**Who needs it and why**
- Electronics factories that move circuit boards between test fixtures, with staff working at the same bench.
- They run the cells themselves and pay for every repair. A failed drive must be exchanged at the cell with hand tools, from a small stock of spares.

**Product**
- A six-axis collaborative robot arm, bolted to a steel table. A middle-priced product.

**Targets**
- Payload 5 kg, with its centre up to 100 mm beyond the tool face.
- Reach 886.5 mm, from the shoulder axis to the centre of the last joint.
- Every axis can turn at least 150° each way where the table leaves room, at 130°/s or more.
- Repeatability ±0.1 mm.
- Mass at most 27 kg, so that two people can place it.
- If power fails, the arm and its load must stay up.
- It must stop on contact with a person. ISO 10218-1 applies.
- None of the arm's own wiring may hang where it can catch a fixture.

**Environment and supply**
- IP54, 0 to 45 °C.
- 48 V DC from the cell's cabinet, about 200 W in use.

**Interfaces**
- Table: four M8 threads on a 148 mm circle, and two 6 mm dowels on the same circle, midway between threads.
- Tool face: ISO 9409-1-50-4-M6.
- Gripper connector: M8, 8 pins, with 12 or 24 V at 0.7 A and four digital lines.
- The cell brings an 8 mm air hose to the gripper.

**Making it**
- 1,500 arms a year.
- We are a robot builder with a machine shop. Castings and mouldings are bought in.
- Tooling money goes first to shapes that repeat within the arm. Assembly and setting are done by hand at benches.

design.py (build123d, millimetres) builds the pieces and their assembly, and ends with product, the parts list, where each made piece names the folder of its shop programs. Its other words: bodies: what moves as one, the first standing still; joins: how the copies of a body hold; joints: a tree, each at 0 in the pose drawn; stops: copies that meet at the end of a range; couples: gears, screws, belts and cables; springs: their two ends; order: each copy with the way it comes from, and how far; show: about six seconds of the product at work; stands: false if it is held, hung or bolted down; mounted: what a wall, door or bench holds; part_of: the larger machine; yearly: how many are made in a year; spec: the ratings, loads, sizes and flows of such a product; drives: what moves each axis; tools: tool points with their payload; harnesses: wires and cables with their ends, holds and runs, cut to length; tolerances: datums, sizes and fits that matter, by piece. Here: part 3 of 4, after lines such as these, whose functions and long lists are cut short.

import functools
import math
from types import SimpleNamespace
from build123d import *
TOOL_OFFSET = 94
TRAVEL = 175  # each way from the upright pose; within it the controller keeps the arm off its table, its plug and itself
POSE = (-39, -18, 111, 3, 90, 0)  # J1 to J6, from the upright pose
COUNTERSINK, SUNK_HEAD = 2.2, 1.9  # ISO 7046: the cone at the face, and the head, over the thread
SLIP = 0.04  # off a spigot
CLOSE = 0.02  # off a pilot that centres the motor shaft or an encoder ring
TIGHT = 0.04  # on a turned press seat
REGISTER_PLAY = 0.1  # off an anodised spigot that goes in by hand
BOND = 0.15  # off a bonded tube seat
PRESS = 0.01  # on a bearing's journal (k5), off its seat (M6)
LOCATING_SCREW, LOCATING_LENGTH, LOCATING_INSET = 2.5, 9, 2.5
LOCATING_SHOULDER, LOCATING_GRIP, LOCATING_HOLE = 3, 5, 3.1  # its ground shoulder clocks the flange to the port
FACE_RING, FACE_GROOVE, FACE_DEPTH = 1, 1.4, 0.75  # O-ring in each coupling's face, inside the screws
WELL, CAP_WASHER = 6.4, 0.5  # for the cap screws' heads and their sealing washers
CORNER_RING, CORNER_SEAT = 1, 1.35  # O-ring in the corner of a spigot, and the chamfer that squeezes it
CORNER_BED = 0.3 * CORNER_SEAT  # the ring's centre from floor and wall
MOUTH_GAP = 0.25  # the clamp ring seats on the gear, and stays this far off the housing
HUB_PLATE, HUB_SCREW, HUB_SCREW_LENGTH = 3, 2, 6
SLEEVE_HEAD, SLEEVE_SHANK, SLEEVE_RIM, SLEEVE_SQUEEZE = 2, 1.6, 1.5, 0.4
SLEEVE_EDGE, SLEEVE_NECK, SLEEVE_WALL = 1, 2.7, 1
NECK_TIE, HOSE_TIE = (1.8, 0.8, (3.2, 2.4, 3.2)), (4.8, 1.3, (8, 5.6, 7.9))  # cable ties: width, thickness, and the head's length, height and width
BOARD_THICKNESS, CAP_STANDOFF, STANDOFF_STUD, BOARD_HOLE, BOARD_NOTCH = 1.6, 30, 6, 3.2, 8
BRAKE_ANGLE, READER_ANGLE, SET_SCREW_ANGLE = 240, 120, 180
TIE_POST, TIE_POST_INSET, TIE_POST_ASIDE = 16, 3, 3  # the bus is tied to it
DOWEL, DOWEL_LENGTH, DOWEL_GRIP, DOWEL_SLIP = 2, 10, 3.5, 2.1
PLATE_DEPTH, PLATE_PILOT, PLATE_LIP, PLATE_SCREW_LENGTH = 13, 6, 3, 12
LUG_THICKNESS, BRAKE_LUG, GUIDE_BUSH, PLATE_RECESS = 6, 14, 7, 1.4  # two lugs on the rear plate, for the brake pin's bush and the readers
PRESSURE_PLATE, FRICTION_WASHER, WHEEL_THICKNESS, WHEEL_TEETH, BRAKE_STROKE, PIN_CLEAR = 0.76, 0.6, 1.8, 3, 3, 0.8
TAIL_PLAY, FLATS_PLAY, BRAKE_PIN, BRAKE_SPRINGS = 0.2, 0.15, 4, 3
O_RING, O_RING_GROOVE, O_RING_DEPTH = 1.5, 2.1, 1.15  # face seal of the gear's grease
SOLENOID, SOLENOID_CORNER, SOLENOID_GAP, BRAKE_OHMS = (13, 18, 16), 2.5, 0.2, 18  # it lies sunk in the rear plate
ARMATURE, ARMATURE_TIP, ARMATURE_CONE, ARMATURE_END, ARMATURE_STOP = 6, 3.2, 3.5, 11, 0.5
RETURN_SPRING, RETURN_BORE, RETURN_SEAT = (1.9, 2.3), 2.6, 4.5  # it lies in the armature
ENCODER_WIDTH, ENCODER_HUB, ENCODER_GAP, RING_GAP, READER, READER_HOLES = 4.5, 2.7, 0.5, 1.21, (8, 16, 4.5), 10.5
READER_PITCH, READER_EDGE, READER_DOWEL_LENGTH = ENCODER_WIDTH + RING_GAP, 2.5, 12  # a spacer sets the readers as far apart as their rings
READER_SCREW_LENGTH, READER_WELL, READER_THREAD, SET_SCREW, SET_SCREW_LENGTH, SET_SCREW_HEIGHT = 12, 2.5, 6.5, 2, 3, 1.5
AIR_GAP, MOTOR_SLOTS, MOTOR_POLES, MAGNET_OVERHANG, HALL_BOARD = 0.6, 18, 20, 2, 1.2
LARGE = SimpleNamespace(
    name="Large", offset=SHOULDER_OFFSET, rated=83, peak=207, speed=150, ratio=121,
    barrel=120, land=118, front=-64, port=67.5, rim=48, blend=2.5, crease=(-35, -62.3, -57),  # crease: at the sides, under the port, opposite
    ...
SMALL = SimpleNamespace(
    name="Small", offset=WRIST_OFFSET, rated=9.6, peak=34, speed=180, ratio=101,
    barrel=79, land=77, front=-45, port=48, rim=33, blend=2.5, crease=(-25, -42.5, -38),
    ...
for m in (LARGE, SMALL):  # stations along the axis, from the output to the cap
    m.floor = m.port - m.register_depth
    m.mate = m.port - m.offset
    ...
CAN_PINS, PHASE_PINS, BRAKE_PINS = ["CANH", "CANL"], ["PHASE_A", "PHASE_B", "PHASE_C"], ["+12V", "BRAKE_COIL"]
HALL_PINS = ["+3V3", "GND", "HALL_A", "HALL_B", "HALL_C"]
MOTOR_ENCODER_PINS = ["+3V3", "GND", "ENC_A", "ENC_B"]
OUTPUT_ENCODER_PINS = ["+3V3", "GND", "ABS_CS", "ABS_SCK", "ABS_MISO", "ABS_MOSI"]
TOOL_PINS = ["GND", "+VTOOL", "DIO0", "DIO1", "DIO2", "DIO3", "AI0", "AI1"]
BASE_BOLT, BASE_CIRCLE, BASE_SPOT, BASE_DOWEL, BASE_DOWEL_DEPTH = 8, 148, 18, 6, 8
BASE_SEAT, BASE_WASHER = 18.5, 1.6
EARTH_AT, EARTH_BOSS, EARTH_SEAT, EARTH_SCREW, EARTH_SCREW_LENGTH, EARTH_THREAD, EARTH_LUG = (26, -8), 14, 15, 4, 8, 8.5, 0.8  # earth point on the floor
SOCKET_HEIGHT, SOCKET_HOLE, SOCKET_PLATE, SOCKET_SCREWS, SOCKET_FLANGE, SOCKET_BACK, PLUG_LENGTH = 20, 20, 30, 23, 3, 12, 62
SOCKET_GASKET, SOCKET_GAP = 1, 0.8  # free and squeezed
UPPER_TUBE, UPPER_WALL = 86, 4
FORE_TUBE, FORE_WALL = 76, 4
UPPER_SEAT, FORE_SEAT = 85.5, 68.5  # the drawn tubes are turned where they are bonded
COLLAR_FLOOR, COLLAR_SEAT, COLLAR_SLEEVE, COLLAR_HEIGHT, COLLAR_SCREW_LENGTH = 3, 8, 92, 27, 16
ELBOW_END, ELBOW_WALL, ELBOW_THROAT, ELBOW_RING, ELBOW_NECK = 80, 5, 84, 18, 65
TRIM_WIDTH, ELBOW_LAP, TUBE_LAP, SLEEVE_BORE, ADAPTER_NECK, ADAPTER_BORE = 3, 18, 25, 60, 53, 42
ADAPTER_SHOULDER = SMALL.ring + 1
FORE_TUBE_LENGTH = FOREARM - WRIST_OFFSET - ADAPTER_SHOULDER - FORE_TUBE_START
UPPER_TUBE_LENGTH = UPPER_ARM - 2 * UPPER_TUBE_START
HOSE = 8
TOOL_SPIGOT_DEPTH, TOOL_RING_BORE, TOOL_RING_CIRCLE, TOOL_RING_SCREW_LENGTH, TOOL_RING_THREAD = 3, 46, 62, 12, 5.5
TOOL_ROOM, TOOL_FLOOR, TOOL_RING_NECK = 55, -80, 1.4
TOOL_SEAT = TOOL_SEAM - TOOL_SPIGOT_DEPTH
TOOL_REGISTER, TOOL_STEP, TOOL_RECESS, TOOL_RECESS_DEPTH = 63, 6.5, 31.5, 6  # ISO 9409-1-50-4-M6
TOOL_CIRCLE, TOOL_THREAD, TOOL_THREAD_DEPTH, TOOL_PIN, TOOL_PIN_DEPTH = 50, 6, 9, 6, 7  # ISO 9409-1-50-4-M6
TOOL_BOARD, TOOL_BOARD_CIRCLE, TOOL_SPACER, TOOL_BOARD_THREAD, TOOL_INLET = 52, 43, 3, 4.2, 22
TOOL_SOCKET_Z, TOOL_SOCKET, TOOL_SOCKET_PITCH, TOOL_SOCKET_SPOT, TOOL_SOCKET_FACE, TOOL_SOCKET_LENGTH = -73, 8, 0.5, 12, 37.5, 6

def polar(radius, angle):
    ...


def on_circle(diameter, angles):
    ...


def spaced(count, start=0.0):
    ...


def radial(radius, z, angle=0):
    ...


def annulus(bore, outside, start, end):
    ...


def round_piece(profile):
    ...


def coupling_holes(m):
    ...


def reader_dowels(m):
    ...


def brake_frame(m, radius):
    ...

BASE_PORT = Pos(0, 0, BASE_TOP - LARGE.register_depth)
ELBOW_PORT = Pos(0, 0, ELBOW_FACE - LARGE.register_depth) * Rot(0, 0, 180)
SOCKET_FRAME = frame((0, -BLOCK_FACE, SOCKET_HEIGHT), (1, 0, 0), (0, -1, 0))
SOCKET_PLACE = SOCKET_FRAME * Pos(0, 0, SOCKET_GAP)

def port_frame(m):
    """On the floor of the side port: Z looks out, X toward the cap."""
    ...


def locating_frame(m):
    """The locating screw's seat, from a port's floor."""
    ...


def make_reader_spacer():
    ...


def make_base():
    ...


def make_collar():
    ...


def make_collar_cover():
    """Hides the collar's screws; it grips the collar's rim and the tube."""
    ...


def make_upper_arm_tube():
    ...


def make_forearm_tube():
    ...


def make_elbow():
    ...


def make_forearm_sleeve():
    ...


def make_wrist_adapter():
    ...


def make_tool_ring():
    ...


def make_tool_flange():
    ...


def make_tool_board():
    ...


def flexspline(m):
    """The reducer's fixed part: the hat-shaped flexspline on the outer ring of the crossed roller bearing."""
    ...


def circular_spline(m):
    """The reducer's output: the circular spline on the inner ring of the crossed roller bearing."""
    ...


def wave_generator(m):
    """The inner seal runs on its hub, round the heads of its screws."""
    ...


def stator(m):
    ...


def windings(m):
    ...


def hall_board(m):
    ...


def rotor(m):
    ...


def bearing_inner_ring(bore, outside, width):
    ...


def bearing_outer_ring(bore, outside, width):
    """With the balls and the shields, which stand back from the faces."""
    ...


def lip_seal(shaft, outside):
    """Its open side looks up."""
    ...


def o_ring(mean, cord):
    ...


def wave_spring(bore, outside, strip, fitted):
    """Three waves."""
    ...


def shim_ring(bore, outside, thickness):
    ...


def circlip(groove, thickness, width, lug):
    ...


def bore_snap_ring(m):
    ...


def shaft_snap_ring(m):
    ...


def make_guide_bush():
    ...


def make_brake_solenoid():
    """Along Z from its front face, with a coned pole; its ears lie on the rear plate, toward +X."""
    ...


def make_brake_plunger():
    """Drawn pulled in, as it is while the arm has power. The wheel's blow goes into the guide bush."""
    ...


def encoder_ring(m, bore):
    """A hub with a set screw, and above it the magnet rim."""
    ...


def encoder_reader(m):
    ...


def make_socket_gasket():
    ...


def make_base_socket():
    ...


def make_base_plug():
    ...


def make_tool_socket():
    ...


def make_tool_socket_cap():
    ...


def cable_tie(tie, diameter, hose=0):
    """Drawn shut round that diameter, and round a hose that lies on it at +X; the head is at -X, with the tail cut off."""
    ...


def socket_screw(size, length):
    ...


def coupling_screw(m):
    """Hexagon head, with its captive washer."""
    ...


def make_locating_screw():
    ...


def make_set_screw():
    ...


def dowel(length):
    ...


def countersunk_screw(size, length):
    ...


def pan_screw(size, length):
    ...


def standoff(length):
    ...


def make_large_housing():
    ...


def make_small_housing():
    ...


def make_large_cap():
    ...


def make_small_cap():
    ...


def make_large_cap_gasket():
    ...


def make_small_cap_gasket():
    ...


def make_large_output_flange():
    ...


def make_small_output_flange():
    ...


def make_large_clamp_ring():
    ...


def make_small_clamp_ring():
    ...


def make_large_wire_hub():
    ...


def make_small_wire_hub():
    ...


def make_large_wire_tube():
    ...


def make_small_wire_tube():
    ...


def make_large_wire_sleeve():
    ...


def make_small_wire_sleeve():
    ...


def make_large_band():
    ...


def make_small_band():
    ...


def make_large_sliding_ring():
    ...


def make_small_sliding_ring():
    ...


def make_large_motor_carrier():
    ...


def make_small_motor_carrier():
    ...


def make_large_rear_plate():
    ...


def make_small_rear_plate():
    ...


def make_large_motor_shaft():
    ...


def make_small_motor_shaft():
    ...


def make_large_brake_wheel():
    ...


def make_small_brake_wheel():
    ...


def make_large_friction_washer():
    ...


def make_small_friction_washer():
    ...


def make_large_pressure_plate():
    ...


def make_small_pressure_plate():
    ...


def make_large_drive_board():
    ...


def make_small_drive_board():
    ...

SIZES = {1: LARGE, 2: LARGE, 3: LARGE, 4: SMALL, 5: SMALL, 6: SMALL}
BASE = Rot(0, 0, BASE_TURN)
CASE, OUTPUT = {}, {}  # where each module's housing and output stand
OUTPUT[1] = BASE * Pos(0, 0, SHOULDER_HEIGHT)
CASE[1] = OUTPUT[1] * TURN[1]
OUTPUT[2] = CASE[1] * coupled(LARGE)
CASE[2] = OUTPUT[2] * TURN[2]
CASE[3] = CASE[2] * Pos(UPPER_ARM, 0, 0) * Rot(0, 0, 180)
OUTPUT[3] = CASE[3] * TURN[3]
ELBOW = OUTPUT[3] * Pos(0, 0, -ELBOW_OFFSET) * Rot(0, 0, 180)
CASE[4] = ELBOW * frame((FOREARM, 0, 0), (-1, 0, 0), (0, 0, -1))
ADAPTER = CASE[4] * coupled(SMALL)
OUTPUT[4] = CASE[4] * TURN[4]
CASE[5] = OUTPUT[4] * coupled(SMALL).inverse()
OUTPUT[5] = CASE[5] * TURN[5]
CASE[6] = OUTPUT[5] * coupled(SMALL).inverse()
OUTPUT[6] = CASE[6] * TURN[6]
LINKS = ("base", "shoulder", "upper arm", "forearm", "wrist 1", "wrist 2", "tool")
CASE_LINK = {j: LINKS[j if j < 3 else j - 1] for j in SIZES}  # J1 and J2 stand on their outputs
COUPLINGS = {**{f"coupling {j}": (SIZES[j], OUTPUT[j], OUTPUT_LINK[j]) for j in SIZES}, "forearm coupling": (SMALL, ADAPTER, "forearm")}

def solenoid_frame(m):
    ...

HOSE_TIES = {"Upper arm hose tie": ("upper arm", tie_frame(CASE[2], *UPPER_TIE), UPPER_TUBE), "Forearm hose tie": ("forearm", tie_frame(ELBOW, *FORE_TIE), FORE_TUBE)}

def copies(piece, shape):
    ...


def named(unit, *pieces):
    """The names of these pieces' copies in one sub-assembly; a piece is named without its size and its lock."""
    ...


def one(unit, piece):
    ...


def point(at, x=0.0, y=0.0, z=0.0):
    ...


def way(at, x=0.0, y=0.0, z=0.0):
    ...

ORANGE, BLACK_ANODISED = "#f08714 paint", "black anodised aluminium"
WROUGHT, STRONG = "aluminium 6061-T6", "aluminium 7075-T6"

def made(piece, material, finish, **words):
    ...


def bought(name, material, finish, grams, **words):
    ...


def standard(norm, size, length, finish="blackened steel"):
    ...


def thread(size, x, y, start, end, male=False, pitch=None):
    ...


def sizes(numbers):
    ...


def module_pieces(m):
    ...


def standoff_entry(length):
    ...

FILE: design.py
def sunk_screw_entry(size, length):
    return bought(f"countersunk screw with cross recess, ISO 7046, M{size} x {length}, A2-70", "stainless steel", "stainless steel", round(0.025 * length + 0.03, 2),
                  threads=[thread(size, 0, 0, (1 - COUNTERSINK) * size / 2, -length, True)])


BRAKE_UNIT = f"brake pin solenoid {sizes(SOLENOID)}, 12 V, {BRAKE_OHMS} ohm, 8 W to pull, 1.5 W to hold, stroke {BRAKE_STROKE}, hardened pin {BRAKE_PIN}, extended by a spring of 1 to 0.6 N"
PIECES = {
    **module_pieces(LARGE), **module_pieces(SMALL),
    **made("Base", "aluminium A356", "black paint"),
    **made("Collar", WROUGHT, BLACK_ANODISED),
    **made("Collar cover", "rubber NBR", "black rubber"),
    **made("Upper arm tube", WROUGHT, ORANGE),
    **made("Elbow", "aluminium A356", ORANGE),
    **made("Forearm sleeve", WROUGHT, BLACK_ANODISED),
    **made("Forearm tube", WROUGHT, ORANGE),
    **made("Wrist adapter", STRONG, BLACK_ANODISED),
    **made("Tool ring", WROUGHT, BLACK_ANODISED),
    **made("Tool flange", WROUGHT, BLACK_ANODISED),
    **made("Tool board", "FR4", "green plastic"),
    **made("Reader spacer", "aluminium 5052-H32", "aluminium"),
    **{piece: bought(f"cable tie {HOSE_TIE[0]} x 370, nylon, 220 N", "pa66", "natural white nylon", 2.48, flexible=True) for piece in HOSE_TIES},
    "Brake solenoid": bought(BRAKE_UNIT, "zinc steel", "zinc steel", 17),
    "Brake plunger": bought(BRAKE_UNIT, "hardened steel", "steel", 2),
    "Brake return spring": bought(BRAKE_UNIT, "spring steel", "steel", 0.025, flexible=True),
    "Solenoid screw, thread lock": standard("ISO4762", 2, 6),
    "Brake guide bush": bought(f"hardened guide bush DIN 179 A {BRAKE_PIN} x {GUIDE_BUSH} x {LUG_THICKNESS}", "hardened steel", "bright steel", 1.2),
    "Dowel": {"bought": f"ISO2338 {DOWEL}x{DOWEL_LENGTH}", "finish": "bright steel"},
    "Reader dowel": {"bought": f"ISO2338 {DOWEL}x{READER_DOWEL_LENGTH}", "finish": "bright steel"},
    "Encoder set screw, thread lock": standard("ISO4026", SET_SCREW, SET_SCREW_LENGTH),
    "Tie post, thread lock": standoff_entry(TIE_POST),
    "Reader screw, thread lock": standard("ISO4762", 2, READER_SCREW_LENGTH),
    "Cap standoff, thread lock": standoff_entry(CAP_STANDOFF),
    "Board screw, thread lock": standard("ISO7045", 3, 8, "stainless steel"),
    "Cap screw, nylon patch": standard("ISO4762", 3, 8),
    "Cap sealing washer": bought(f"sealing washer 3.2 x 6 x {CAP_WASHER}, polyamide", "PA6", "black plastic", 0.01),
    "Hub screw, thread lock": sunk_screw_entry(HUB_SCREW, HUB_SCREW_LENGTH),
    "Locating screw, thread lock": bought(f"shoulder screw {LOCATING_SHOULDER} x {LOCATING_GRIP}, M{LOCATING_SCREW}, 12.9", "alloy steel", "blackened steel", 0.7,
                                          threads=[thread(LOCATING_SCREW, 0, 0, -LOCATING_GRIP, -LOCATING_LENGTH, True)]),
    "Earth screw": standard("ISO4762", EARTH_SCREW, EARTH_SCREW_LENGTH, "zinc steel"),
    "Base bolt": bought(f"socket head screw M{BASE_BOLT}, 8.8, length to suit the table", "steel", "zinc steel", 14, hosted=True,
                        threads=[thread(BASE_BOLT, 0, 0, 0, -BASE_SEAT - BASE_WASHER, True)]),  # drawn down to the table's face
    "Base washer": {"bought": f"ISO7089 M{BASE_BOLT}", "finish": "stainless steel"},
    "Base socket": bought("circular power connector 20 mm, flange socket with leads, 4 pins and earth, 25 A, IP67", "nickel-plated brass", "nickel", 35),
    "Base plug": bought("circular power connector 20 mm, screened cable plug, 4 pins and earth, 25 A, IP67", "nickel-plated brass", "nickel", 70),
    "Socket gasket": bought(f"flange gasket {SOCKET_PLATE} x {SOCKET_PLATE} x {SOCKET_GASKET}, nbr", "rubber NBR", "black rubber", 0.7),
    "Socket screw": standard("ISO4762", 3, 8),
    "Collar screw, thread lock": standard("ISO4762", LARGE.screw, COLLAR_SCREW_LENGTH),
    "Tool ring screw, thread lock": sunk_screw_entry(2, TOOL_RING_SCREW_LENGTH),
    "Tool O-ring": bought(f"nitrile O-ring {TOOL_ROOM - CORNER_RING} x {CORNER_RING}", "rubber NBR", "black rubber", 0.2),
    "Tool board spacer": bought(f"spacer sleeve 4 x 2.2 x {TOOL_SPACER}", "brass", "nickel", 0.2),
    "Tool board screw, thread lock": standard("ISO7045", 2, 8, "stainless steel"),
    "Tool socket": bought("circular connector M8 A, 8 pins, panel, front mount, 30 V, 1.5 A", "nickel-plated brass", "nickel", 4,
                          threads=[thread(TOOL_SOCKET, 0, 0, 0, -TOOL_SOCKET_LENGTH, True, TOOL_SOCKET_PITCH), thread(TOOL_SOCKET, 0, 0, 2, 9, True, 1)]),
    "Tool socket cap": bought("knurled sealing cap for M8 connector", "nickel-plated brass", "nickel", 4, threads=[thread(TOOL_SOCKET, 0, 0, 2, 9.5, False, 1)])}
PIECES["Base socket"]["threads"] = [thread(22, 0, 0, SOCKET_FLANGE, 15, True, 1)]
PIECES["Base plug"]["threads"] = [thread(22, 0, 0, 7, 15, False, 1)]


# ================================================================ joins, joints and drives
def module_joins(j):
    bonded = (("stator", "motor carrier"), ("rotor", "motor shaft"), ("cap gasket", "cap"))
    pressed = (("shaft seal", "motor carrier"), ("output seal", "clamp ring"), ("inner seal", "output flange"), ("wire tube", "wire hub"), ("tube bearing outer ring", "motor shaft"),
               ("Brake guide bush", "rear plate"), ("wire sleeve", "drive board"))
    return [*([one(j, a), one(j, b), "glue"] for a, b in bonded), *([one(j, a), one(j, b), "press"] for a, b in pressed),
            *([ring, one(j, "motor shaft"), "press"] for ring in named(j, "bearing inner ring")), *([pin, one(j, "rear plate"), "press"] for pin in named(j, "Reader dowel")),
            [named(j, "wire sleeve")[1], one(j, "wire hub"), "press"], *([tie, sleeve, "tie"] for tie, sleeve in zip(named(j, "sleeve tie"), named(j, "wire sleeve")))]


JOINS = [*(join for j in SIZES for join in module_joins(j)),
         *([one(unit, "sliding ring"), flange, "snap"] for unit, flange in zip(COUPLINGS, [*(one(j, "output flange") for j in SIZES), "Wrist adapter-1"])),
         *([one(unit, "band"), one(unit, "sliding ring"), "press"] for unit in COUPLINGS),  # held by its own stretch
         *([one(f"collar {j}", piece), one(f"collar {j}", "Collar"), "press"] for j in (2, 3) for piece in ("Dowel", "Collar cover")),
         *([pin, seat, "press"] for pin, seat in zip(named("forearm", "Dowel"), ("Forearm sleeve-1", "Wrist adapter-1"))), [one("tool end", "Dowel"), "Tool flange-1", "press"],
         ["Upper arm hose tie-1", "Upper arm tube-1", "tie"], ["Forearm hose tie-1", "Forearm tube-1", "tie"],
         ["Upper arm tube-1", "Collar-1", "glue"], ["Upper arm tube-1", "Collar-2", "glue"],
         ["Forearm sleeve-1", "Elbow-1", "glue"], ["Forearm sleeve-1", "Forearm tube-1", "glue"], ["Wrist adapter-1", "Forearm tube-1", "glue"]]

JOINTS, COUPLES, DRIVES, STOPS, SPRINGS = [], [], [], [], []
for j, m in SIZES.items():
    axis, brake, pin = {"at": point(CASE[j]), "axis": way(CASE[j], z=1)}, CASE[j] * solenoid_frame(m), named(j, "Brake plunger", "Brake solenoid")
    JOINTS += [{"name": f"J{j}", "type": "hinge", "on": LINKS[j - 1], "moves": LINKS[j], **axis, "range": [-TRAVEL - POSE[j - 1], TRAVEL - POSE[j - 1]]},
               {"name": f"J{j} rotor", "type": "hinge", "on": CASE_LINK[j], "moves": f"J{j} rotor", **axis},
               {"name": f"J{j} brake slip", "type": "hinge", "on": f"J{j} rotor", "moves": f"J{j} brake wheel", **axis, "holds_by": [named(j, "friction washer")[1], one(j, "brake wheel")]},
               {"name": f"J{j} brake pin", "type": "slide", "on": CASE_LINK[j], "moves": f"J{j} brake pin", "at": point(brake), "axis": way(brake, z=-1), "range": [0, BRAKE_STROKE],
                "holds_by": pin}]  # the coil holds the pin back only while it has current, and the spring then throws it
    COUPLES.append({"follows": f"J{j} rotor", "drive": f"J{j}", "ratio": m.ratio * (-1 if j < 3 else 1), "between": named(j, "wave generator", "flexspline" if j < 3 else "circular spline"), "unit": True})
    DRIVES.append({"joint": f"J{j}", "by": named(j, "stator", "rotor"), "rated": m.rated, "peak": m.peak, "speed": m.speed, "brake": True})
    STOPS += [{"joint": f"J{j} brake pin", "at": end, "between": pin} for end in (0, BRAKE_STROKE)]
    SPRINGS.append({"copy": one(j, "Brake return spring"), "from": [CASE_LINK[j], point(brake, z=ARMATURE_END)], "to": [f"J{j} brake pin", point(brake, z=RETURN_SEAT)]})


def fit(diameter, z, size, **more):
    return {"at": [0, diameter / 2, z], "size": size, **more}


def face_at(diameter, z, angle=93):
    return [*polar(diameter / 2, angle), z]


def height(diameter, z, place):
    return {"at": face_at(diameter, z), "place": place}


def drawing(datum, *features):
    """Datum A is a face, and B the first feature."""
    return {"general": "ISO 2768-mK", "datums": [datum, features[0]["at"]], "features": list(features)}


def port_fits(m, at):
    return [{"at": point(at, 0, m.register / 2, 2), "size": "H8"}, {"at": point(at * locating_frame(m), z=-1), "size": "H8", "position": 0.05}]


def spigot_fits(m, face):
    return [fit(m.register - REGISTER_PLAY, face + 2, "h8"), {"at": [m.register / 2 - 1, 0, face + m.register_depth - LOCATING_INSET], "size": "H8", "position": 0.05}]

def module_tolerances(m):
    """The heights set the clamp ring's gap at the mouth and the encoder rings' gaps, and keep the brake's stack within reach of its shims."""
    housing = drawing(face_at(m.gear - 2, m.seat), fit(m.gear, m.gear_back, "H7"), fit(m.register, m.front + 2, "H8"), height(m.land - 1, m.front, 0.05), *port_fits(m, port_frame(m)))
    flange = drawing(face_at(m.spline + 3, m.out), fit(m.spline + 1 - SLIP, m.out + 1, "js7"), *spigot_fits(m, m.face), fit(m.inner_seal, m.hub_end + 2, "H8"),
                     fit(m.hub_boss, m.hub_end - 2, "H8", position=0.05), height(m.hub - 2, m.face + HUB_PLATE, 0.05))
    ring = drawing(face_at(m.register - 2, m.gear_front), fit(m.register - REGISTER_PLAY, m.front + 1, "h7"), fit(m.output_seal, m.gear_front - 2, "H8"), height(m.land - 2, m.front - MOUTH_GAP, 0.03))
    carrier = drawing(face_at(m.gear - 2, m.gear_back), fit(m.gear_pilot - CLOSE, m.gear_back - 0.6, "js6"), fit(m.bearing + CLOSE / 2, m.front_bearing + 3, "JS6", position=0.015, ra=0.8),
                      fit(m.stator + SLIP, m.carrier_end - 2, "JS6", position=0.02), fit(m.shaft_seal, m.seal_front + 2, "H8"), height(m.gear - 2, m.seat, 0.03), height(m.carrier - 1.2, m.carrier_end, 0.05))
    plate = drawing(face_at(m.plate - 2, m.carrier_end), fit(m.stator + SLIP - CLOSE, m.plate_front + 3, "js6"), fit(m.bearing + CLOSE / 2, m.rear_bearing + 3, "JS6", position=0.015, ra=0.8),
                    height(m.bearing - 2, m.plate_lip, 0.05), height(m.plate - 2, m.plate_top, 0.05), {"at": point(brake_frame(m, m.lug_inside + 3)), "size": "H7"},
                    *({"at": [x, y, m.lug_top - 2], "size": "H7", "position": 0.03} for x, y in reader_dowels(m)))
    shaft = drawing(face_at(m.journal + 2, m.rear_bearing), *(fit(m.journal + PRESS, z + 3, "js5", ra=0.4) for z in (m.rear_bearing, m.front_bearing)),
                    fit(m.track - CLOSE, m.seal_front, "js6", position=0.01, ra=0.4), fit(m.rotor_bore - SLIP, m.stack_front, "h8"), fit(m.tail - SLIP, m.shaft_end - 2, "js8"),
                    fit(m.tube_bearing[1] - PRESS, m.shaft_end - 2, "JS6"), height(m.journal - 2, m.brake_seat, 0.05), height(m.tail - 0.4, m.motor_ring, 0.05))
    hub = drawing(face_at(m.hub - 2, m.face + HUB_PLATE), fit(m.hub_boss - SLIP, m.hub_end - 2, "js7"), fit(m.tube_bearing[0], m.hub_end - 2, "H7", position=0.02), height(m.tube_bore + 1, m.tube_start, 0.05))
    tube = drawing(face_at(m.tube_bore + 1, m.tube_start), fit(m.tube_bearing[0] + TIGHT, m.hub_end - 2, "js7"), fit(m.tube_bearing[0] - CLOSE, m.shaft_end - 2, [0, 0.012]),
                   fit(m.ring_seat - CLOSE, m.tube_end - 2, [0, 0.015]), height(m.ring_seat + 0.25, m.output_ring, 0.1))
    wheel, washer, pressure = (drawing(face_at(m.wheel_root - 3, 0), fit(m.tail + TAIL_PLAY, thickness / 2, "JS12"), height(m.wheel_root - 3, thickness, place))
                               for thickness, place in ((WHEEL_THICKNESS, 0.02), (FRICTION_WASHER, 0.05), (PRESSURE_PLATE, 0.04)))
    return {f"{m.name} {piece}": entry for piece, entry in (("housing", housing), ("output flange", flange), ("clamp ring", ring), ("motor carrier", carrier), ("rear plate", plate),
                                                          ("motor shaft", shaft), ("wire hub", hub), ("wire tube", tube), ("brake wheel", wheel), ("friction washer", washer), ("pressure plate", pressure))}


TOLERANCES = {
    **module_tolerances(LARGE), **module_tolerances(SMALL),
    "Base": drawing(point(BASE_PORT, *face_at(LARGE.register - 3, 0)), *port_fits(LARGE, BASE_PORT)),
    "Elbow": drawing(point(ELBOW_PORT, *face_at(LARGE.register - 3, 0)), *port_fits(LARGE, ELBOW_PORT), {"at": [ELBOW_END - 5, FORE_SEAT / 2, 0], "size": "H9"}),
    "Collar": drawing(face_at(LARGE.register - 3, 0), *spigot_fits(LARGE, 0), fit(UPPER_SEAT, COLLAR_SEAT, "H9")),
    "Upper arm tube": drawing(face_at(UPPER_TUBE - UPPER_WALL, 0), *(fit(UPPER_SEAT - BOND, z, "js9") for z in (10, UPPER_TUBE_LENGTH - 10))),
    "Forearm sleeve": drawing(face_at(FORE_TUBE - FORE_WALL, 0), *(fit(FORE_SEAT - BOND, z, "js9") for z in (-10, 10))),
    "Forearm tube": drawing(face_at(FORE_TUBE - FORE_WALL, 0), *(fit(FORE_SEAT, z, "H9") for z in (10, FORE_TUBE_LENGTH - 10))),
    "Wrist adapter": drawing(face_at(ADAPTER_BORE + 4, SMALL.face), *spigot_fits(SMALL, SMALL.face), fit(FORE_SEAT - BOND, ADAPTER_SHOULDER + 10, "js9")),
    "Tool ring": drawing(face_at(TOOL_RING_BORE + 4, SMALL.face), *port_fits(SMALL, Pos(0, 0, SMALL.face)), fit(SMALL.register - REGISTER_PLAY, TOOL_SEAT + 1.5, "h8")),
    "Tool flange": drawing(face_at(TOOL_CIRCLE, -TOOL_OFFSET), fit(TOOL_RECESS, 3 - TOOL_OFFSET, "H7"), fit(TOOL_REGISTER, 3 - TOOL_OFFSET, "h8"),  # ISO 9409-1
                           {"at": [TOOL_CIRCLE / 2, 0, 3 - TOOL_OFFSET], "size": "H7", "position": 0.05}, fit(SMALL.register, TOOL_SEAT + 1.5, "H8"))}


# ================================================================ order of assembly
def put(what, direction=None, travel=160):
    return {"put": what, "from": direction, "travel": travel} if direction else {"put": what}


def group(name, *steps):
    return {"group": name, "steps": list(steps)}


def module_steps(j):
    """A module on the bench, and beside it its cap. Each bearing is pushed by the ring that is tight.
    The bus is threaded through the open wire tube once the board is on; then the slit sleeves go over it and are pushed home and tied."""
    m, at = SIZES[j], CASE[j]
    rear, front, outward, aside = way(at, z=1), way(at, z=-1), way(at, *polar(1, BRAKE_ANGLE)), way(at, *polar(1, SET_SCREW_ANGLE))
    behind = lambda *pieces, travel=160: put(named(j, *pieces), rear, travel)
    ahead = lambda *pieces, travel=60: put(named(j, *pieces), front, travel)
    bearings = [list(rings) for rings in zip(named(j, "bearing inner ring"), named(j, "bearing outer ring"))]
    plates, washers, sleeves, set_screws = (named(j, piece) for piece in ("pressure plate", "friction washer", "wire sleeve", "Encoder set screw"))
    brake = [plates[0], washers[0], one(j, "brake wheel"), washers[1], plates[1], *named(j, "brake wave spring", "brake shim", "circlip")]
    return [
        group(f"J{j} stator unit", put(named(j, "motor carrier")), behind("shaft seal"), behind("bearing wave spring"), behind("stator", "windings", "Hall sensors")),
        group(f"J{j} rotor unit", put(named(j, "motor shaft")), put(bearings[0], front, 60), behind("tube bearing outer ring", "tube bearing inner ring"), behind("rotor")),
        group(f"J{j} end shield", put(named(j, "rear plate")), put(bearings[1], front, 30), ahead("bore snap ring"), behind("Reader dowel"), put(named(j, "Brake guide bush"), outward, 40),
              put(named(j, "Brake solenoid", "Brake plunger", "Brake return spring"), outward, 40), behind("Solenoid screw")),
        group(f"J{j} sealed ring", put(named(j, "clamp ring")), behind("output seal"), behind("mouth O-ring")),
        group(f"J{j} sealed flange", put(named(j, "output flange")), behind("inner seal"), put(named(f"coupling {j}", "register O-ring"), front, 20)),
        group(f"J{j} wire guard", put(named(j, "wire hub")), behind("wire tube")),
        group(f"J{j} module", put(named(j, "housing")), put([f"@J{j} stator unit"], front), put([f"@J{j} rotor unit"], rear),
              put([f"@J{j} end shield"], rear), behind("plate screw"), behind("shaft snap ring"),
              ahead("O-ring"), ahead("flexspline", "circular spline", "wave generator"), ahead("cam screw"), put([f"@J{j} sealed ring"], front), ahead("gear screw"),
              put([f"@J{j} sealed flange"], front), ahead("output screw"),
              *(put([copy], rear) for copy in brake), behind("motor encoder ring"), put(set_screws[:1], aside, 20),
              put([f"@J{j} wire guard"], front), ahead("Hub screw"), behind("output encoder ring"), put(set_screws[1:], aside, 20),
              behind("motor encoder reader"), behind("Reader spacer"), behind("output encoder reader"), behind("Reader screw"),
              behind("board standoff", "Cap standoff", "Tie post"), behind("drive board"), behind("Board screw"),
              put(sleeves[:1], rear, 15), put(sleeves[1:], front, 15), {"put": named(j, "sleeve tie"), "in_place": "tied"},
              *(readied(PORT_COUPLING[j]) if j in PORT_COUPLING else [])),
        group(f"J{j} cap", put(named(j, "cap")), ahead("cap gasket"))]


PORT_COUPLING = {1: "coupling 2", 4: "forearm coupling", 5: "coupling 4", 6: "coupling 5"}


def readied(unit):
    """The female half of a coupling gets its standing screws."""
    return [put(named(unit, "coupling screw"), way(COUPLINGS[unit][1], z=1), 20)]  # they stand a turn loose, and a spanner tightens them after the twist


def coupling_steps(unit, what, side):
    """The bus's tail through the port, heads through the keyholes and a twist; side is 1 if the flange is brought to the screws, -1 if the screws to the flange."""
    m, at, _ = COUPLINGS[unit]
    return [{**put([f"@{what}"], way(at, z=side), 30), "turn": {"at": point(at), "axis": way(at, z=1), "angle": -side * m.twist}},
            put(named(unit, "Locating screw"), way(at, x=1), 12),
            {"put": named(unit, "sliding ring"), "in_place": "opened"}, {"put": named(unit, "band"), "in_place": "opened"}]  # the band is endless: it waits on the housing and is slipped over


def collar_steps(j):
    port, unit = CASE[j] * port_frame(LARGE), f"collar {j}"
    paths = [[[28 * v for v in way(port, z=1)], [60 * v for v in way(port, x, y)]] for x, y in coupling_holes(LARGE)]
    return [*({"put": [copy], "path": path} for copy, path in zip(named(unit, "Collar screw"), paths)),
            put(named(unit, "Locating screw"), way(CASE[j], z=1), 12), {"put": named(unit, "Collar cover"), "in_place": "opened"}]  # the cover waits on the tube and is slid down


def collar_unit(j):
    unit, outward = f"collar {j}", way(CASE[j], x=1)
    return group(unit, put(named(unit, "Collar")), put(named(unit, "Dowel"), outward, 40), put(named(unit, "register O-ring"), way(CASE[j], x=-1), 20))


TOOL_BACK, ALONG_UPPER, ALONG_FORE, OUT_OF_BASE = way(OUTPUT[6], z=1), way(CASE[2], x=1), way(ELBOW, x=1), way(BASE * SOCKET_FRAME, z=1)
ORDER = [
    *(step for j in SIZES for step in module_steps(j)),
    collar_unit(2), collar_unit(3),
    group("upper arm", put(["Upper arm tube-1"]), put(["@collar 2"], way(CASE[2], x=-1), 40), put(["@collar 3"], ALONG_UPPER, 40)),
    group("adapter", put(["Wrist adapter-1"]), put(named("forearm", "Dowel")[1:], way(ADAPTER, x=1), 20), put(named("forearm coupling", "register O-ring"), ALONG_FORE, 20)),
    group("sleeve", put(["Forearm sleeve-1"]), put(named("forearm", "Dowel")[:1], way(ELBOW, x=-1), 40)),
    group("forearm", put(["Elbow-1"]), *(put([c], ALONG_FORE, 40) for c in ("@sleeve", "Forearm tube-1", "@adapter")), *readied("coupling 3")),
    group("tool end", put(["Tool flange-1"]), *(put([c], way(OUTPUT[6], x=-1), 20) for c in ("Tool socket-1", "Tool socket cap-1")),
          *(put(named("tool end", p), TOOL_BACK, 40) for p in ("Dowel", "Tool board spacer", "Tool board", "Tool board screw", "Tool O-ring", "Tool ring", "Tool ring screw")), *readied("coupling 6")),
    put(["Base-1"]), put(named("base", "Base washer"), [0, 0, 1], 50), put(named("base", "Base bolt"), [0, 0, 1], 70),
    *(put(named("base", p), OUT_OF_BASE, 30) for p in ("Socket gasket", "Base socket", "Socket screw")), put(["Earth screw-1"], [0, 0, 1], 50), *readied("coupling 1"),
    *coupling_steps("coupling 1", "J1 module", 1), *coupling_steps("coupling 2", "J2 module", 1),
    put(["@upper arm"], ALONG_UPPER, 30), *collar_steps(2), put(["@J3 module"], ALONG_UPPER, 30), *collar_steps(3),
    *coupling_steps("coupling 3", "forearm", -1), *coupling_steps("forearm coupling", "J4 module", -1),
    *coupling_steps("coupling 4", "J5 module", -1), *coupling_steps("coupling 5", "J6 module", -1), *coupling_steps("coupling 6", "tool end", -1),
    *(put(what, way(CASE[j], z=1), 50) for j in SIZES for what in ([f"@J{j} cap"], named(j, "Cap sealing washer"), named(j, "Cap screw"))),
    put(["Base plug-1"], OUT_OF_BASE, 30), {"put": [f"{piece}-1" for piece in HOSE_TIES], "in_place": "tied"}]

# ================================================================ wiring
# Rails: 48 V comes from the cabinet's supply through the base socket, 4.2 A typical, 10 A without end. The cabinet has the
#   12 A fuse for the AWG16 wires, and the braking resistor; each wrist board has a 5 A fuse for the AWG20 wires beyond it.
#   The 48 V goes from board to board with the twisted CAN pair, through the hollow shafts. Each drive board makes 12 V, 0.8 A
#   (gate driver; brake, 0.67 A to pull and then chopped to 0.29) and 3.3 V, 0.2 A (controller, Hall sensors, encoders); the tool
#   board gives the tool socket 0, 12 or 24 V, 0.8 A through a current-limited switch, and ends the CAN bus. The cable's screen ends on
#   the plug's shell, and its earth core on the base.
# Fitting: each module leaves the bench with the bus through its shaft and a tail hanging from its flange. The tail is fed through
#   the next port's window before that coupling shuts, and is then tied and connected under the open cap. No plug is taken apart.
# Stop: the cabinet's safety relay takes the bus off the supply and puts it on the braking resistor. Under 40.6 V, which is more
#   than a motor gives back at full speed, each 12 V rail shuts down by itself, and the springs throw the brake pins in.
# On each drive board: motor on the three-phase bridge at J5, Hall sensors at J6, motor encoder at J7, output encoder at J8,
#   brake solenoid on Q7 at J9. The bus has J1 and J3 toward the side port, J2 and J4 toward the hollow shaft.
BUS_NETS, BUS_COLOURS = ["+48V", "GND", *CAN_PINS], ["red", "black", "blue", "white"]
BUS = {1: ("AWG16", 10), 2: ("AWG16", 9), 3: ("AWG16", 7), 4: ("AWG16", 3), 5: ("AWG20", 2), 6: ("AWG20", 1.5), 7: ("AWG20", 0.6)}  # to that board: wire, amps
LEAD_COLOURS = ["red", "black", "yellow", "green", "blue", "white"]
TOOL_COLOURS = ["white", "brown", "green", "yellow", "grey", "pink", "blue", "red"]  # M8, 8 pins
CAN_PAIR = "AWG26 PTFE flex twisted pair"
CAN_KEYING = "J3 and J4 lie on the same nets, and the brake lead ends under the board"
CUT = {  # free lengths
    "Large motor": 87, "Large Hall": 37, "Large motor encoder": 36, "Large output encoder": 66, "Large brake": 32,
    "Large shaft": 147, "Large shaft power": 34, "Large shaft CAN": 41, "Large port power": 26, "Large port CAN": 40,
    "Small motor": 56, "Small Hall": 30, "Small motor encoder": 34, "Small output encoder": 65, "Small brake": 28,
    "Small shaft": 111, "Small shaft power": 24, "Small shaft CAN": 37, "Small port power": 18, "Small port CAN": 34,
    "socket": 44, "socket power": 76, "socket CAN": 54, "earth": 34, "base power": 60, "base CAN": 56,
    "bus 2": 64, "bus 3": 414, "bus 4": 419, "bus 5": 48, "bus 6": 48, "tool power": 80, "tool CAN": 80, "tool socket": 31}


def board_end(j, ref, **words):
    return {"board": one(j, "drive board"), "ref": ref, **words}


def spot_on(at, where, along, key="along"):
    return {"at": point(at, *where), key: way(at, *along)}


def run(start, length, at, points, end):
    return [start, CUT[length], *(point(at, *p) for p in points), end]


def twisted(via):
    return {"via": via, "cover": "twisted"}


def module_leads(j):
    """The leads that motor, sensors and brake come with; they are plugged under the board."""
    m, at = SIZES[j], CASE[j]
    over = lambda radius, angle, height: (*polar(radius, angle), m.plate_top + height)
    under = lambda ref: over(*m.sockets[ref], m.standoff - 10.5)
    reader, back, r = at * Rot(0, 0, READER_ANGLE), m.reader_back, m.lead_radius
    phase, signal = ("AWG16 PTFE", 10) if m is LARGE else ("AWG20 PTFE", 2.5), "AWG28 silicone"
    leads = (
        ("motor", "windings", at, (r, 0, m.winding_top), (0, 0, 1), (0, 1, 0), m.lead_slot[0] / 6, "J5", PHASE_PINS, phase, [over(r, 0, 0), over(r + 1, -25, 9), over(r, -62, m.standoff - 6)]),
        ("Hall", "Hall sensors", at, (-r, 0, m.winding_top + HALL_BOARD), (0, 0, 1), (0, 1, 0), 1.25, "J6", HALL_PINS, (signal, 0.02), [over(r, 180, 0)]),
        ("motor encoder", "motor encoder reader", reader, (back, -2, m.lug_top + READER[2] / 2), (1, 0, 0), (0, 1, 0), 1, "J7", MOTOR_ENCODER_PINS, (signal, 0.04),
         [over(back + 6, 108, 10), over(back + 5, 90, 6), under("J7")]),
        ("output encoder", "output encoder reader", reader, (back, 0, m.lug_top + READER_PITCH + 1), (1, 0, 0), (0, 1, 0), 1, "J8", OUTPUT_ENCODER_PINS, (signal, 0.04),
         [over(back + 9, 112, 14), over(back + 10, 88, 8), over(back + 1, 62, 3), over(m.sockets["J8"][0], m.sockets["J8"][1] + 8, 5), under("J8")]),
        ("brake", "Brake solenoid", at * solenoid_frame(m), (-4.5, -SOLENOID[1] / 2, 4), (0, -1, 0), (0, 0, 1), 1.25, "J9", BRAKE_PINS, (signal, 0.29),
         [over(m.brake_radius + 4, 205, 6), under("J9")]))
    return [{"name": f"J{j} {name} lead", "after": one(j, "drive board"),
             "ends": {"unit": {"on": one(j, unit), "by": "lead", **spot_on(place, start, out, "out"), "row": way(place, *row), "pitch": pitch}, "board": board_end(j, ref, fitted_in_place=ref == "J5")},
             "runs": [{"via": run("unit", f"{m.name} {name}", at, points, "board"), **({"cover": "sleeve"} if ref in ("J5", "J6") else {})}],  # sleeved where they pass the rear plate
             "wires": [[net, f"unit.{k}", f"board.{k}", f"{gauge} {colour}", amps] for k, (net, colour) in enumerate(zip(nets, LEAD_COLOURS), 1)]}
            for name, unit, place, start, out, row, pitch, ref, nets, (gauge, amps), points in leads]


def through_shaft(j):
    """A bus harness's end that is plugged on the board's middle and passes the hollow shaft, where it takes the joint's twist."""
    m, at, top = SIZES[j], CASE[j], SIZES[j].board_z + BOARD_THICKNESS
    power, can, rear, hub = (f"{name}{j}" for name in ("power", "can", "rear", "hub"))
    sleeves, (radius, angle) = named(j, "wire sleeve"), m.sockets["J4"]
    return SimpleNamespace(
        last=hub, plus="+48V", pins=[f"{power}.1", f"{power}.2", f"{can}.1", f"{can}.2"], points=[],
        ends={power: board_end(j, "J2", out=way(at, y=-1)), can: board_end(j, "J4", keyed=CAN_KEYING)},
        holds={hold: {"by": sleeve, "after": sleeve, **spot_on(at, (0, 0, z), (0, 0, 1))} for hold, sleeve, z in zip((rear, hub), sleeves, (top + SLEEVE_EDGE, m.face + SLEEVE_HEAD - SLEEVE_EDGE))},
        runs=[twisted(run(rear, f"{m.name} shaft", at, [(1, 0, 0)], hub)), run(rear, f"{m.name} shaft power", at, [(0, m.outlet / 4, top + 8)], power),
              twisted(run(rear, f"{m.name} shaft CAN", at, [(*polar(6, angle), top + 9), (*polar(radius - 4, angle), top + 11.8)], can))])


def through_port(j, after):
    """A bus harness's end that is plugged at the board's edge, is tied to its post, and leaves through the window and the channel of the side port."""
    m, at, top = SIZES[j], CASE[j], SIZES[j].board_z + BOARD_THICKNESS
    power, can, fork = (f"{name}{j}" for name in ("power", "can", "fork"))
    gap, (radius, angle) = m.flat + 3.3, m.sockets["J3"]
    return SimpleNamespace(
        last=fork, plus=m.inlet_net, pins=[f"{power}.1", f"{power}.2", f"{can}.1", f"{can}.2"],
        points=[point(at, m.channel_floor + 3, 0, z) for z in (m.window[0], 8)] + [point(at, m.floor)],
        ends={power: board_end(j, "J1", out=way(at, x=1), after=after), can: board_end(j, "J3", keyed=CAN_KEYING, after=after)},
        holds={fork: {"tie": one(j, "Tie post"), "after": after, **spot_on(at, (gap - 0.6, TIE_POST_ASIDE, m.plate_top + TIE_POST - 2), (0, 0, 1))}},
        runs=[run(fork, f"{m.name} port power", at, [(gap, 0, top - 1)], power),
              twisted(run(fork, f"{m.name} port CAN", at, [(gap - 1, -7, top), (*polar(radius + 4, angle + 2), top + 11.5)], can))])


def bus_wires(to, starts, ends, plus=BUS_NETS[0]):
    """CANH and CANL are cut from one twisted pair without a jacket, 20 mm to the turn, which stays twisted up to its plugs."""
    gauge, amps = BUS[to]
    return [[net, a, b, *((f"{CAN_PAIR} {colour}", 0.05) if net in CAN_PINS else (f"{gauge} PTFE flex {colour}", amps))] for net, colour, a, b in zip([plus, *BUS_NETS[1:]], BUS_COLOURS, starts, ends)]


def bus(to, after, first, second, points=(), cover="twisted"):
    trunk = [{"via": [first.last, CUT[f"bus {to}"], *first.points, *points, *second.points[::-1], second.last], "cover": cover}] if first.last and second.last else []
    return {"name": f"Bus to {f'J{to}' if to in SIZES else 'the tool'}", "after": after, "ends": {**first.ends, **second.ends}, "holds": {**first.holds, **second.holds},
            "runs": [*first.runs, *trunk, *second.runs], "wires": bus_wires(to, first.pins, second.pins, ">".join(dict.fromkeys((first.plus, second.plus))))}


def on_bench(j):
    return named(j, "Board screw")[-1]


def base_plugs(side, other, **words):
    """One half of the two plug pairs that lie in the base."""
    return {name: {"by": kind, "mates": f"{other}.{name}", **words, **spot_on(BASE, at, (side, 0, 0), "out")} for name, kind, at in (("power", "XT30", (-6, 20, 11)), ("can", "JST SM 2", (-6, 6, 11)))}


INLET, TOOL_OUTLET, TOOL_BOARD_TOP = BASE * SOCKET_PLACE, OUTPUT[6] * radial(TOOL_SOCKET_FACE - TOOL_SOCKET_LENGTH, TOOL_SOCKET_Z, 180), TOOL_FLOOR + TOOL_SPACER + BOARD_THICKNESS
PLUG_PINS = ["power.1", "power.2", "can.1", "can.2"]
AT_BASE = SimpleNamespace(last=None, plus="+48V", pins=PLUG_PINS, holds={}, ends=base_plugs(1, "Base socket lead", after="Earth screw-1"),
                          runs=[run("hub1", "base power", BASE, [(3, 2, 32), (15, 9, 24), (19, 18, 15)], "power"), twisted(run("hub1", "base CAN", BASE, [(2, -3, 32), (14, -4, 26), (19, 4, 18)], "can"))])
AT_TOOL = SimpleNamespace(last=None, plus="+48V", pins=PLUG_PINS, holds={},  # both tails lie in a loop, and are plugged with the tool end held off
                          ends={name: {"board": "Tool board-1", "ref": ref} for name, ref in (("power", "J1"), ("can", "J2"))},
                          runs=[run("hub6", "tool power", OUTPUT[6], [(x, y, TOOL_BOARD_TOP + z) for x, y, z in ((6, 0, 11), (17, 6, 11), (12, 17, 10), (-1, 17, 8), (-4, 7, 6))], "power"),
                                twisted(run("hub6", "tool CAN", OUTPUT[6], [(x, y, TOOL_BOARD_TOP + z) for x, y, z in ((-2, -4, 9), (-14, -10, 7), (-12, -18, 7), (-2, -20, 8), (0, -10, 10), (7, -9, 13))], "can"))])
HARNESSES = [
    *(lead for j in SIZES for lead in module_leads(j)),
    {"name": "Base socket lead", "after": "Earth screw-1",
     "ends": {"socket": {"on": "Base socket-1", "by": "lead", **spot_on(INLET, (0, 0, -SOCKET_BACK), (0, 0, -1), "out"), "row": way(INLET, x=1), "pitch": 3},
              "earth": {"on": "Earth screw-1", "by": f"ring M{EARTH_SCREW}", **spot_on(BASE, (*EARTH_AT, EARTH_SEAT), (-1, 0, 0), "out"), "row": [0, 0, 1]}, **base_plugs(-1, "Bus to J1")},
     "holds": {"fork": spot_on(BASE, (0, -33, SOCKET_HEIGHT - 2), (0, 1, 0))},
     "runs": [twisted(run("socket", "socket", BASE, [], "fork")), run("fork", "socket power", BASE, [(-12, -18, 15), (-29, -2, 12), (-28, 15, 11)], "power"),
              twisted(run("fork", "socket CAN", BASE, [(-8, -16, 16), (-24, -2, 15)], "can")), run("fork", "earth", BASE, [(3, -14, 17)], "earth")],
     "wires": [*bus_wires(1, [f"socket.{k}" for k in range(1, 5)], PLUG_PINS), ["PE", "socket.5", "earth.1", "AWG16 PTFE green-yellow"]]},
    bus(1, on_bench(1), AT_BASE, through_shaft(1)),
    bus(2, on_bench(2), through_port(1, "@J2 module"), through_shaft(2)),
    bus(3, "@upper arm", through_port(2, "@upper arm"), through_port(3, "@J3 module"), cover="twisted braid"),
    bus(4, on_bench(3), through_shaft(3), through_port(4, "@J4 module"), [point(ELBOW, 12, 0, 12), point(ELBOW, ELBOW_END)], cover="twisted braid"),
    bus(5, on_bench(4), through_shaft(4), through_port(5, "@J5 module")),
    bus(6, on_bench(5), through_shaft(5), through_port(6, "@J6 module")),
    bus(7, on_bench(6), through_shaft(6), AT_TOOL),
    {"name": "Tool socket lead", "after": "Tool board-1",
     "ends": {"socket": {"on": "Tool socket-1", "by": "lead", **spot_on(TOOL_OUTLET, (0, 0, 0), (0, 0, -1), "out"), "pins": {str(k): point(TOOL_OUTLET, *p) for k, p in enumerate([*on_circle(3, spaced(7)), (0, 0)], 1)}},
              "board": {"board": "Tool board-1", "ref": "J3", "fitted_in_place": True}},
     "runs": [run("socket", "tool socket", OUTPUT[6], [(-22, 0, TOOL_BOARD_TOP + 4), (-15, 0, TOOL_BOARD_TOP + 12)], "board")],
     "wires": [[net, f"socket.{k}", f"board.{k}", f"AWG28 silicone {colour}", 0.8 if k < 3 else 0.1] for k, (net, colour) in enumerate(zip(TOOL_PINS, TOOL_COLOURS), 1)]},
    {"name": "Cabinet cable",
     "ends": {"plug": {"on": "Base socket-1", "drawn": "Base plug-1", "by": "M23 5", **spot_on(INLET, (0, 0, PLUG_LENGTH), (0, 0, 1), "out")},
              "cabinet": {"by": "open", "at": [115, 40, 5], "out": [0, 1, 0]}},
     "runs": [["plug", 270, [50, 205, 10], [110, 150, 5], "cabinet"]],
     "cables": [{"kind": "3x1.5 + 2x0.25 twisted pair, screened black robot cable", "d": 9, "from": "plug", "to": "cabinet",
                 "cores": [*([net, str(k), str(k), colour + " 0.25 mm2" * (net in CAN_PINS), 0.05 if net in CAN_PINS else BUS[1][1]] for k, (net, colour) in enumerate(zip(BUS_NETS, BUS_COLOURS), 1)),
                           ["PE", "5", "5", "green-yellow", 0]]}]},
    {"name": "Air hose", "after": "Base plug-1",  # from the cell's valve to its gripper
     "ends": {"valve": {"by": "open", "body": "shoulder", "at": [140, -100, 5], "out": [1, 1, 0.15]},
              "gripper": {"by": "open", "body": "forearm", **spot_on(ELBOW, (330, -110, -50), (-1, 3, 0), "out")}},
     "holds": {link: {"by": f"{piece}-1", "after": f"{piece}-1", **spot_on(at, ((tube + HOSE) / 2, 0, 0), (0, 0, 1))} for piece, (link, at, tube) in HOSE_TIES.items()},
     "runs": [["valve", 835, [215, -25, 20], [190, 30, 32], [130, -10, 35], [80, -85, 45], [0, -110, 55], [-90, -60, 80], [-105, -15, 140], point(CASE[2], 85, -25, -66), point(CASE[2], 170, -28, -44),
               "upper arm", 380, point(ELBOW, 40, 68, 45), "forearm", 290, point(ELBOW, 230, 42, -27), point(ELBOW, 305, 0, -55), "gripper"]],
     "cables": [{"kind": f"PU hose {HOSE}x{HOSE - 2.5} blue", "d": HOSE, "from": "valve", "to": "gripper"}]}]

# ================================================================ the robot
if __name__ == "__main__":
    assembly = Compound(children=[
        *copies("Base", make_base()),  # Base
        *copies("Collar", make_collar()),  # Collar
        *copies("Collar cover", make_collar_cover()),  # Collar cover
        *copies("Upper arm tube", make_upper_arm_tube()),  # Upper arm tube
        *copies("Elbow", make_elbow()),  # Elbow
        *copies("Forearm sleeve", make_forearm_sleeve()),  # Forearm sleeve
        *copies("Forearm tube", make_forearm_tube()),  # Forearm tube
        *copies("Wrist adapter", make_wrist_adapter()),  # Wrist adapter
        *copies("Tool ring", make_tool_ring()),  # Tool ring
        *copies("Tool flange", make_tool_flange()),  # Tool flange
        *copies("Tool board", make_tool_board()),  # Tool board
        *copies("Reader spacer", make_reader_spacer()),  # Reader spacer
        *copies("Large housing", make_large_housing()),  # Large housing
        *copies("Large cap", make_large_cap()),  # Large cap
        *copies("Large cap gasket", make_large_cap_gasket()),  # Large cap gasket
        *copies("Large output flange", make_large_output_flange()),  # Large output flange
        *copies("Large clamp ring", make_large_clamp_ring()),  # Large clamp ring
        *copies("Large wire hub", make_large_wire_hub()),  # Large wire hub
        *copies("Large wire tube", make_large_wire_tube()),  # Large wire tube
        *copies("Large wire sleeve", make_large_wire_sleeve()),  # Large wire sleeve
        *copies("Large band", make_large_band()),  # Large band
        *copies("Large sliding ring", make_large_sliding_ring()),  # Large sliding ring
        *copies("Large motor carrier", make_large_motor_carrier()),  # Large motor carrier
        *copies("Large rear plate", make_large_rear_plate()),  # Large rear plate
        *copies("Large motor shaft", make_large_motor_shaft()),  # Large motor shaft
        *copies("Large brake wheel", make_large_brake_wheel()),  # Large brake wheel
        *copies("Large drive board", make_large_drive_board()),  # Large drive board
        *copies("Large flexspline", flexspline(LARGE)),  # Large flexspline
        *copies("Large circular spline", circular_spline(LARGE)),  # Large circular spline
        *copies("Large wave generator", wave_generator(LARGE)),  # Large wave generator
        *copies("Large stator", stator(LARGE)),  # Large stator
        *copies("Large windings", windings(LARGE)),  # Large windings
        *copies("Large Hall sensors", hall_board(LARGE)),  # Large Hall sensors
        *copies("Large rotor", rotor(LARGE)),  # Large rotor
        *copies("Large bearing inner ring", bearing_inner_ring(*LARGE.motor_bearing)),  # Large bearing inner ring
        *copies("Large bearing outer ring", bearing_outer_ring(*LARGE.motor_bearing)),  # Large bearing outer ring
        *copies("Large shaft seal", lip_seal(LARGE.track - CLOSE, LARGE.shaft_seal)),  # Large shaft seal
        *copies("Large inner seal", lip_seal(LARGE.cam_hub, LARGE.inner_seal)),  # Large inner seal
        *copies("Large output seal", lip_seal(LARGE.output, LARGE.output_seal)),  # Large output seal
        *copies("Large O-ring", o_ring(LARGE.gear_ring, O_RING)),  # Large O-ring
        *copies("Large mouth O-ring", o_ring(LARGE.register - REGISTER_PLAY + 2 * CORNER_BED, CORNER_RING)),  # Large mouth O-ring
        *copies("Large register O-ring", o_ring(LARGE.face_ring, FACE_RING)),  # Large register O-ring
        *copies("Large bearing wave spring", wave_spring(*LARGE.preload, LARGE.preload_fitted)),  # Large bearing wave spring
        *copies("Large bore snap ring", bore_snap_ring(LARGE)),  # Large bore snap ring
        *copies("Large shaft snap ring", shaft_snap_ring(LARGE)),  # Large shaft snap ring
        *copies("Large brake wave spring", wave_spring(*LARGE.wave, LARGE.wave_fitted)),  # Large brake wave spring
        *copies("Large brake shim", shim_ring(*LARGE.shim)),  # Large brake shim
        *copies("Large sleeve tie", cable_tie(NECK_TIE, LARGE.neck)),  # Large sleeve tie
        *copies("Large pressure plate", make_large_pressure_plate()),  # Large pressure plate
        *copies("Large friction washer", make_large_friction_washer()),  # Large friction washer
        *copies("Large circlip", circlip(*LARGE.circlip)),  # Large circlip
        *copies("Large tube bearing inner ring", bearing_inner_ring(*LARGE.tube_bearing)),  # Large tube bearing inner ring
        *copies("Large tube bearing outer ring", bearing_outer_ring(*LARGE.tube_bearing)),  # Large tube bearing outer ring
        *copies("Large motor encoder ring", encoder_ring(LARGE, LARGE.tail)),  # Large motor encoder ring
        *copies("Large motor encoder reader", encoder_reader(LARGE)),  # Large motor encoder reader
        *copies("Large output encoder ring", encoder_ring(LARGE, LARGE.ring_seat)),  # Large output encoder ring
        *copies("Large output encoder reader", encoder_reader(LARGE)),  # Large output encoder reader
        *copies("Large gear screw, thread lock", socket_screw(LARGE.screw, LARGE.gear_screw_length)),  # Large gear screw, thread lock
        *copies("Large output screw, thread lock", socket_screw(LARGE.screw, LARGE.output_screw_length)),  # Large output screw, thread lock
        *copies("Large cam screw, thread lock", socket_screw(LARGE.cam_screw, 8)),  # Large cam screw, thread lock
        *copies("Large plate screw, thread lock", socket_screw(LARGE.plate_screw, PLATE_SCREW_LENGTH)),  # Large plate screw, thread lock
        *copies("Large coupling screw, thread lock", coupling_screw(LARGE)),  # Large coupling screw, thread lock
        *copies("Small housing", make_small_housing()),  # Small housing
        *copies("Small cap", make_small_cap()),  # Small cap
        *copies("Small cap gasket", make_small_cap_gasket()),  # Small cap gasket
        *copies("Small output flange", make_small_output_flange()),  # Small output flange
        *copies("Small clamp ring", make_small_clamp_ring()),  # Small clamp ring
        *copies("Small wire hub", make_small_wire_hub()),  # Small wire hub
        *copies("Small wire tube", make_small_wire_tube()),  # Small wire tube
        *copies("Small wire sleeve", make_small_wire_sleeve()),  # Small wire sleeve
        *copies("Small band", make_small_band()),  # Small band
        *copies("Small sliding ring", make_small_sliding_ring()),  # Small sliding ring
        *copies("Small motor carrier", make_small_motor_carrier()),  # Small motor carrier
        *copies("Small rear plate", make_small_rear_plate()),  # Small rear plate
        *copies("Small motor shaft", make_small_motor_shaft()),  # Small motor shaft
        *copies("Small brake wheel", make_small_brake_wheel()),  # Small brake wheel
        *copies("Small drive board", make_small_drive_board()),  # Small drive board
        *copies("Small flexspline", flexspline(SMALL)),  # Small flexspline
        *copies("Small circular spline", circular_spline(SMALL)),  # Small circular spline
        *copies("Small wave generator", wave_generator(SMALL)),  # Small wave generator
        *copies("Small stator", stator(SMALL)),  # Small stator
        *copies("Small windings", windings(SMALL)),  # Small windings
        *copies("Small Hall sensors", hall_board(SMALL)),  # Small Hall sensors
        *copies("Small rotor", rotor(SMALL)),  # Small rotor
        *copies("Small bearing inner ring", bearing_inner_ring(*SMALL.motor_bearing)),  # Small bearing inner ring
        *copies("Small bearing outer ring", bearing_outer_ring(*SMALL.motor_bearing)),  # Small bearing outer ring
        *copies("Small shaft seal", lip_seal(SMALL.track - CLOSE, SMALL.shaft_seal)),  # Small shaft seal
        *copies("Small inner seal", lip_seal(SMALL.cam_hub, SMALL.inner_seal)),  # Small inner seal
        *copies("Small output seal", lip_seal(SMALL.output, SMALL.output_seal)),  # Small output seal
        *copies("Small O-ring", o_ring(SMALL.gear_ring, O_RING)),  # Small O-ring
        *copies("Small mouth O-ring", o_ring(SMALL.register - REGISTER_PLAY + 2 * CORNER_BED, CORNER_RING)),  # Small mouth O-ring
        *copies("Small register O-ring", o_ring(SMALL.face_ring, FACE_RING)),  # Small register O-ring
        *copies("Small bearing wave spring", wave_spring(*SMALL.preload, SMALL.preload_fitted)),  # Small bearing wave spring
        *copies("Small bore snap ring", bore_snap_ring(SMALL)),  # Small bore snap ring

        *copies("Small shaft snap ring", shaft_snap_ring(SMALL)),  # Small shaft snap ring
        *copies("Small brake wave spring", wave_spring(*SMALL.wave, SMALL.wave_fitted)),  # Small brake wave spring
        *copies("Small brake shim", shim_ring(*SMALL.shim)),  # Small brake shim
        *copies("Small sleeve tie", cable_tie(NECK_TIE, SMALL.neck)),  # Small sleeve tie
        *copies("Small pressure plate", make_small_pressure_plate()),  # Small pressure plate
        *copies("Small friction washer", make_small_friction_washer()),  # Small friction washer
        *copies("Small circlip", circlip(*SMALL.circlip)),  # Small circlip
        *copies("Small tube bearing inner ring", bearing_inner_ring(*SMALL.tube_bearing)),  # Small tube bearing inner ring
        *copies("Small tube bearing outer ring", bearing_outer_ring(*SMALL.tube_bearing)),  # Small tube bearing outer ring
        *copies("Small motor encoder ring", encoder_ring(SMALL, SMALL.tail)),  # Small motor encoder ring
        *copies("Small motor encoder reader", encoder_reader(SMALL)),  # Small motor encoder reader
        *copies("Small output encoder ring", encoder_ring(SMALL, SMALL.ring_seat)),  # Small output encoder ring
        *copies("Small output encoder reader", encoder_reader(SMALL)),  # Small output encoder reader
        *copies("Small gear screw, thread lock", socket_screw(SMALL.screw, SMALL.gear_screw_length)),  # Small gear screw, thread lock
        *copies("Small output screw, thread lock", socket_screw(SMALL.screw, SMALL.output_screw_length)),  # Small output screw, thread lock
        *copies("Small cam screw, thread lock", socket_screw(SMALL.cam_screw, 8)),  # Small cam screw, thread lock
        *copies("Small plate screw, thread lock", socket_screw(SMALL.plate_screw, PLATE_SCREW_LENGTH)),  # Small plate screw, thread lock
        *copies("Small coupling screw, thread lock", coupling_screw(SMALL)),  # Small coupling screw, thread lock
        *copies("Brake solenoid", make_brake_solenoid()),  # Brake solenoid
        *copies("Brake plunger", make_brake_plunger()),  # Brake plunger
        *copies("Socket gasket", make_socket_gasket()),  # Socket gasket
        *copies("Base socket", make_base_socket()),  # Base socket
        *copies("Base plug", make_base_plug()),  # Base plug
        *copies("Tool socket", make_tool_socket()),  # Tool socket
        *copies("Tool socket cap", make_tool_socket_cap()),  # Tool socket cap
        *copies("Brake return spring", round_piece(annulus(*RETURN_SPRING, 0, ARMATURE_END - RETURN_SEAT))),  # Brake return spring
        *copies("Solenoid screw, thread lock", socket_screw(2, 6)),  # Solenoid screw, thread lock
        *copies("Brake guide bush", make_guide_bush()),  # Brake guide bush
        *copies("Dowel", dowel(DOWEL_LENGTH)),  # Dowel
        *copies("Reader dowel", dowel(READER_DOWEL_LENGTH)),  # Reader dowel
        *copies("Upper arm hose tie", cable_tie(HOSE_TIE, UPPER_TUBE, HOSE)),  # Upper arm hose tie
        *copies("Forearm hose tie", cable_tie(HOSE_TIE, FORE_TUBE, HOSE)),  # Forearm hose tie
        *copies("Encoder set screw, thread lock", make_set_screw()),  # Encoder set screw, thread lock
        *copies("Tie post, thread lock", standoff(TIE_POST)),  # Tie post, thread lock
        *copies("Reader screw, thread lock", socket_screw(2, READER_SCREW_LENGTH)),  # Reader screw, thread lock
        *copies("Large board standoff, thread lock", standoff(LARGE.standoff)),  # Large board standoff, thread lock
        *copies("Small board standoff, thread lock", standoff(SMALL.standoff)),  # Small board standoff, thread lock
        *copies("Cap standoff, thread lock", standoff(CAP_STANDOFF)),  # Cap standoff, thread lock
        *copies("Board screw, thread lock", pan_screw(3, 8)),  # Board screw, thread lock
        *copies("Cap sealing washer", round_piece(annulus(3.2, 6, 0, CAP_WASHER))),  # Cap sealing washer
        *copies("Cap screw, nylon patch", socket_screw(3, 8)),  # Cap screw, nylon patch
        *copies("Hub screw, thread lock", countersunk_screw(HUB_SCREW, HUB_SCREW_LENGTH)),  # Hub screw, thread lock
        *copies("Locating screw, thread lock", make_locating_screw()),  # Locating screw, thread lock
        *copies("Base bolt", socket_screw(BASE_BOLT, BASE_SEAT + BASE_WASHER)),  # Base bolt
        *copies("Base washer", round_piece(annulus(8.4, 16, 0, BASE_WASHER))),  # Base washer
        *copies("Socket screw", socket_screw(3, 8)),  # Socket screw
        *copies("Earth screw", socket_screw(EARTH_SCREW, EARTH_SCREW_LENGTH)),  # Earth screw
        *copies("Tool O-ring", o_ring(TOOL_ROOM - 2 * REGISTER_PLAY + 2 * CORNER_BED, CORNER_RING)),  # Tool O-ring
        *copies("Collar screw, thread lock", socket_screw(LARGE.screw, COLLAR_SCREW_LENGTH)),  # Collar screw, thread lock
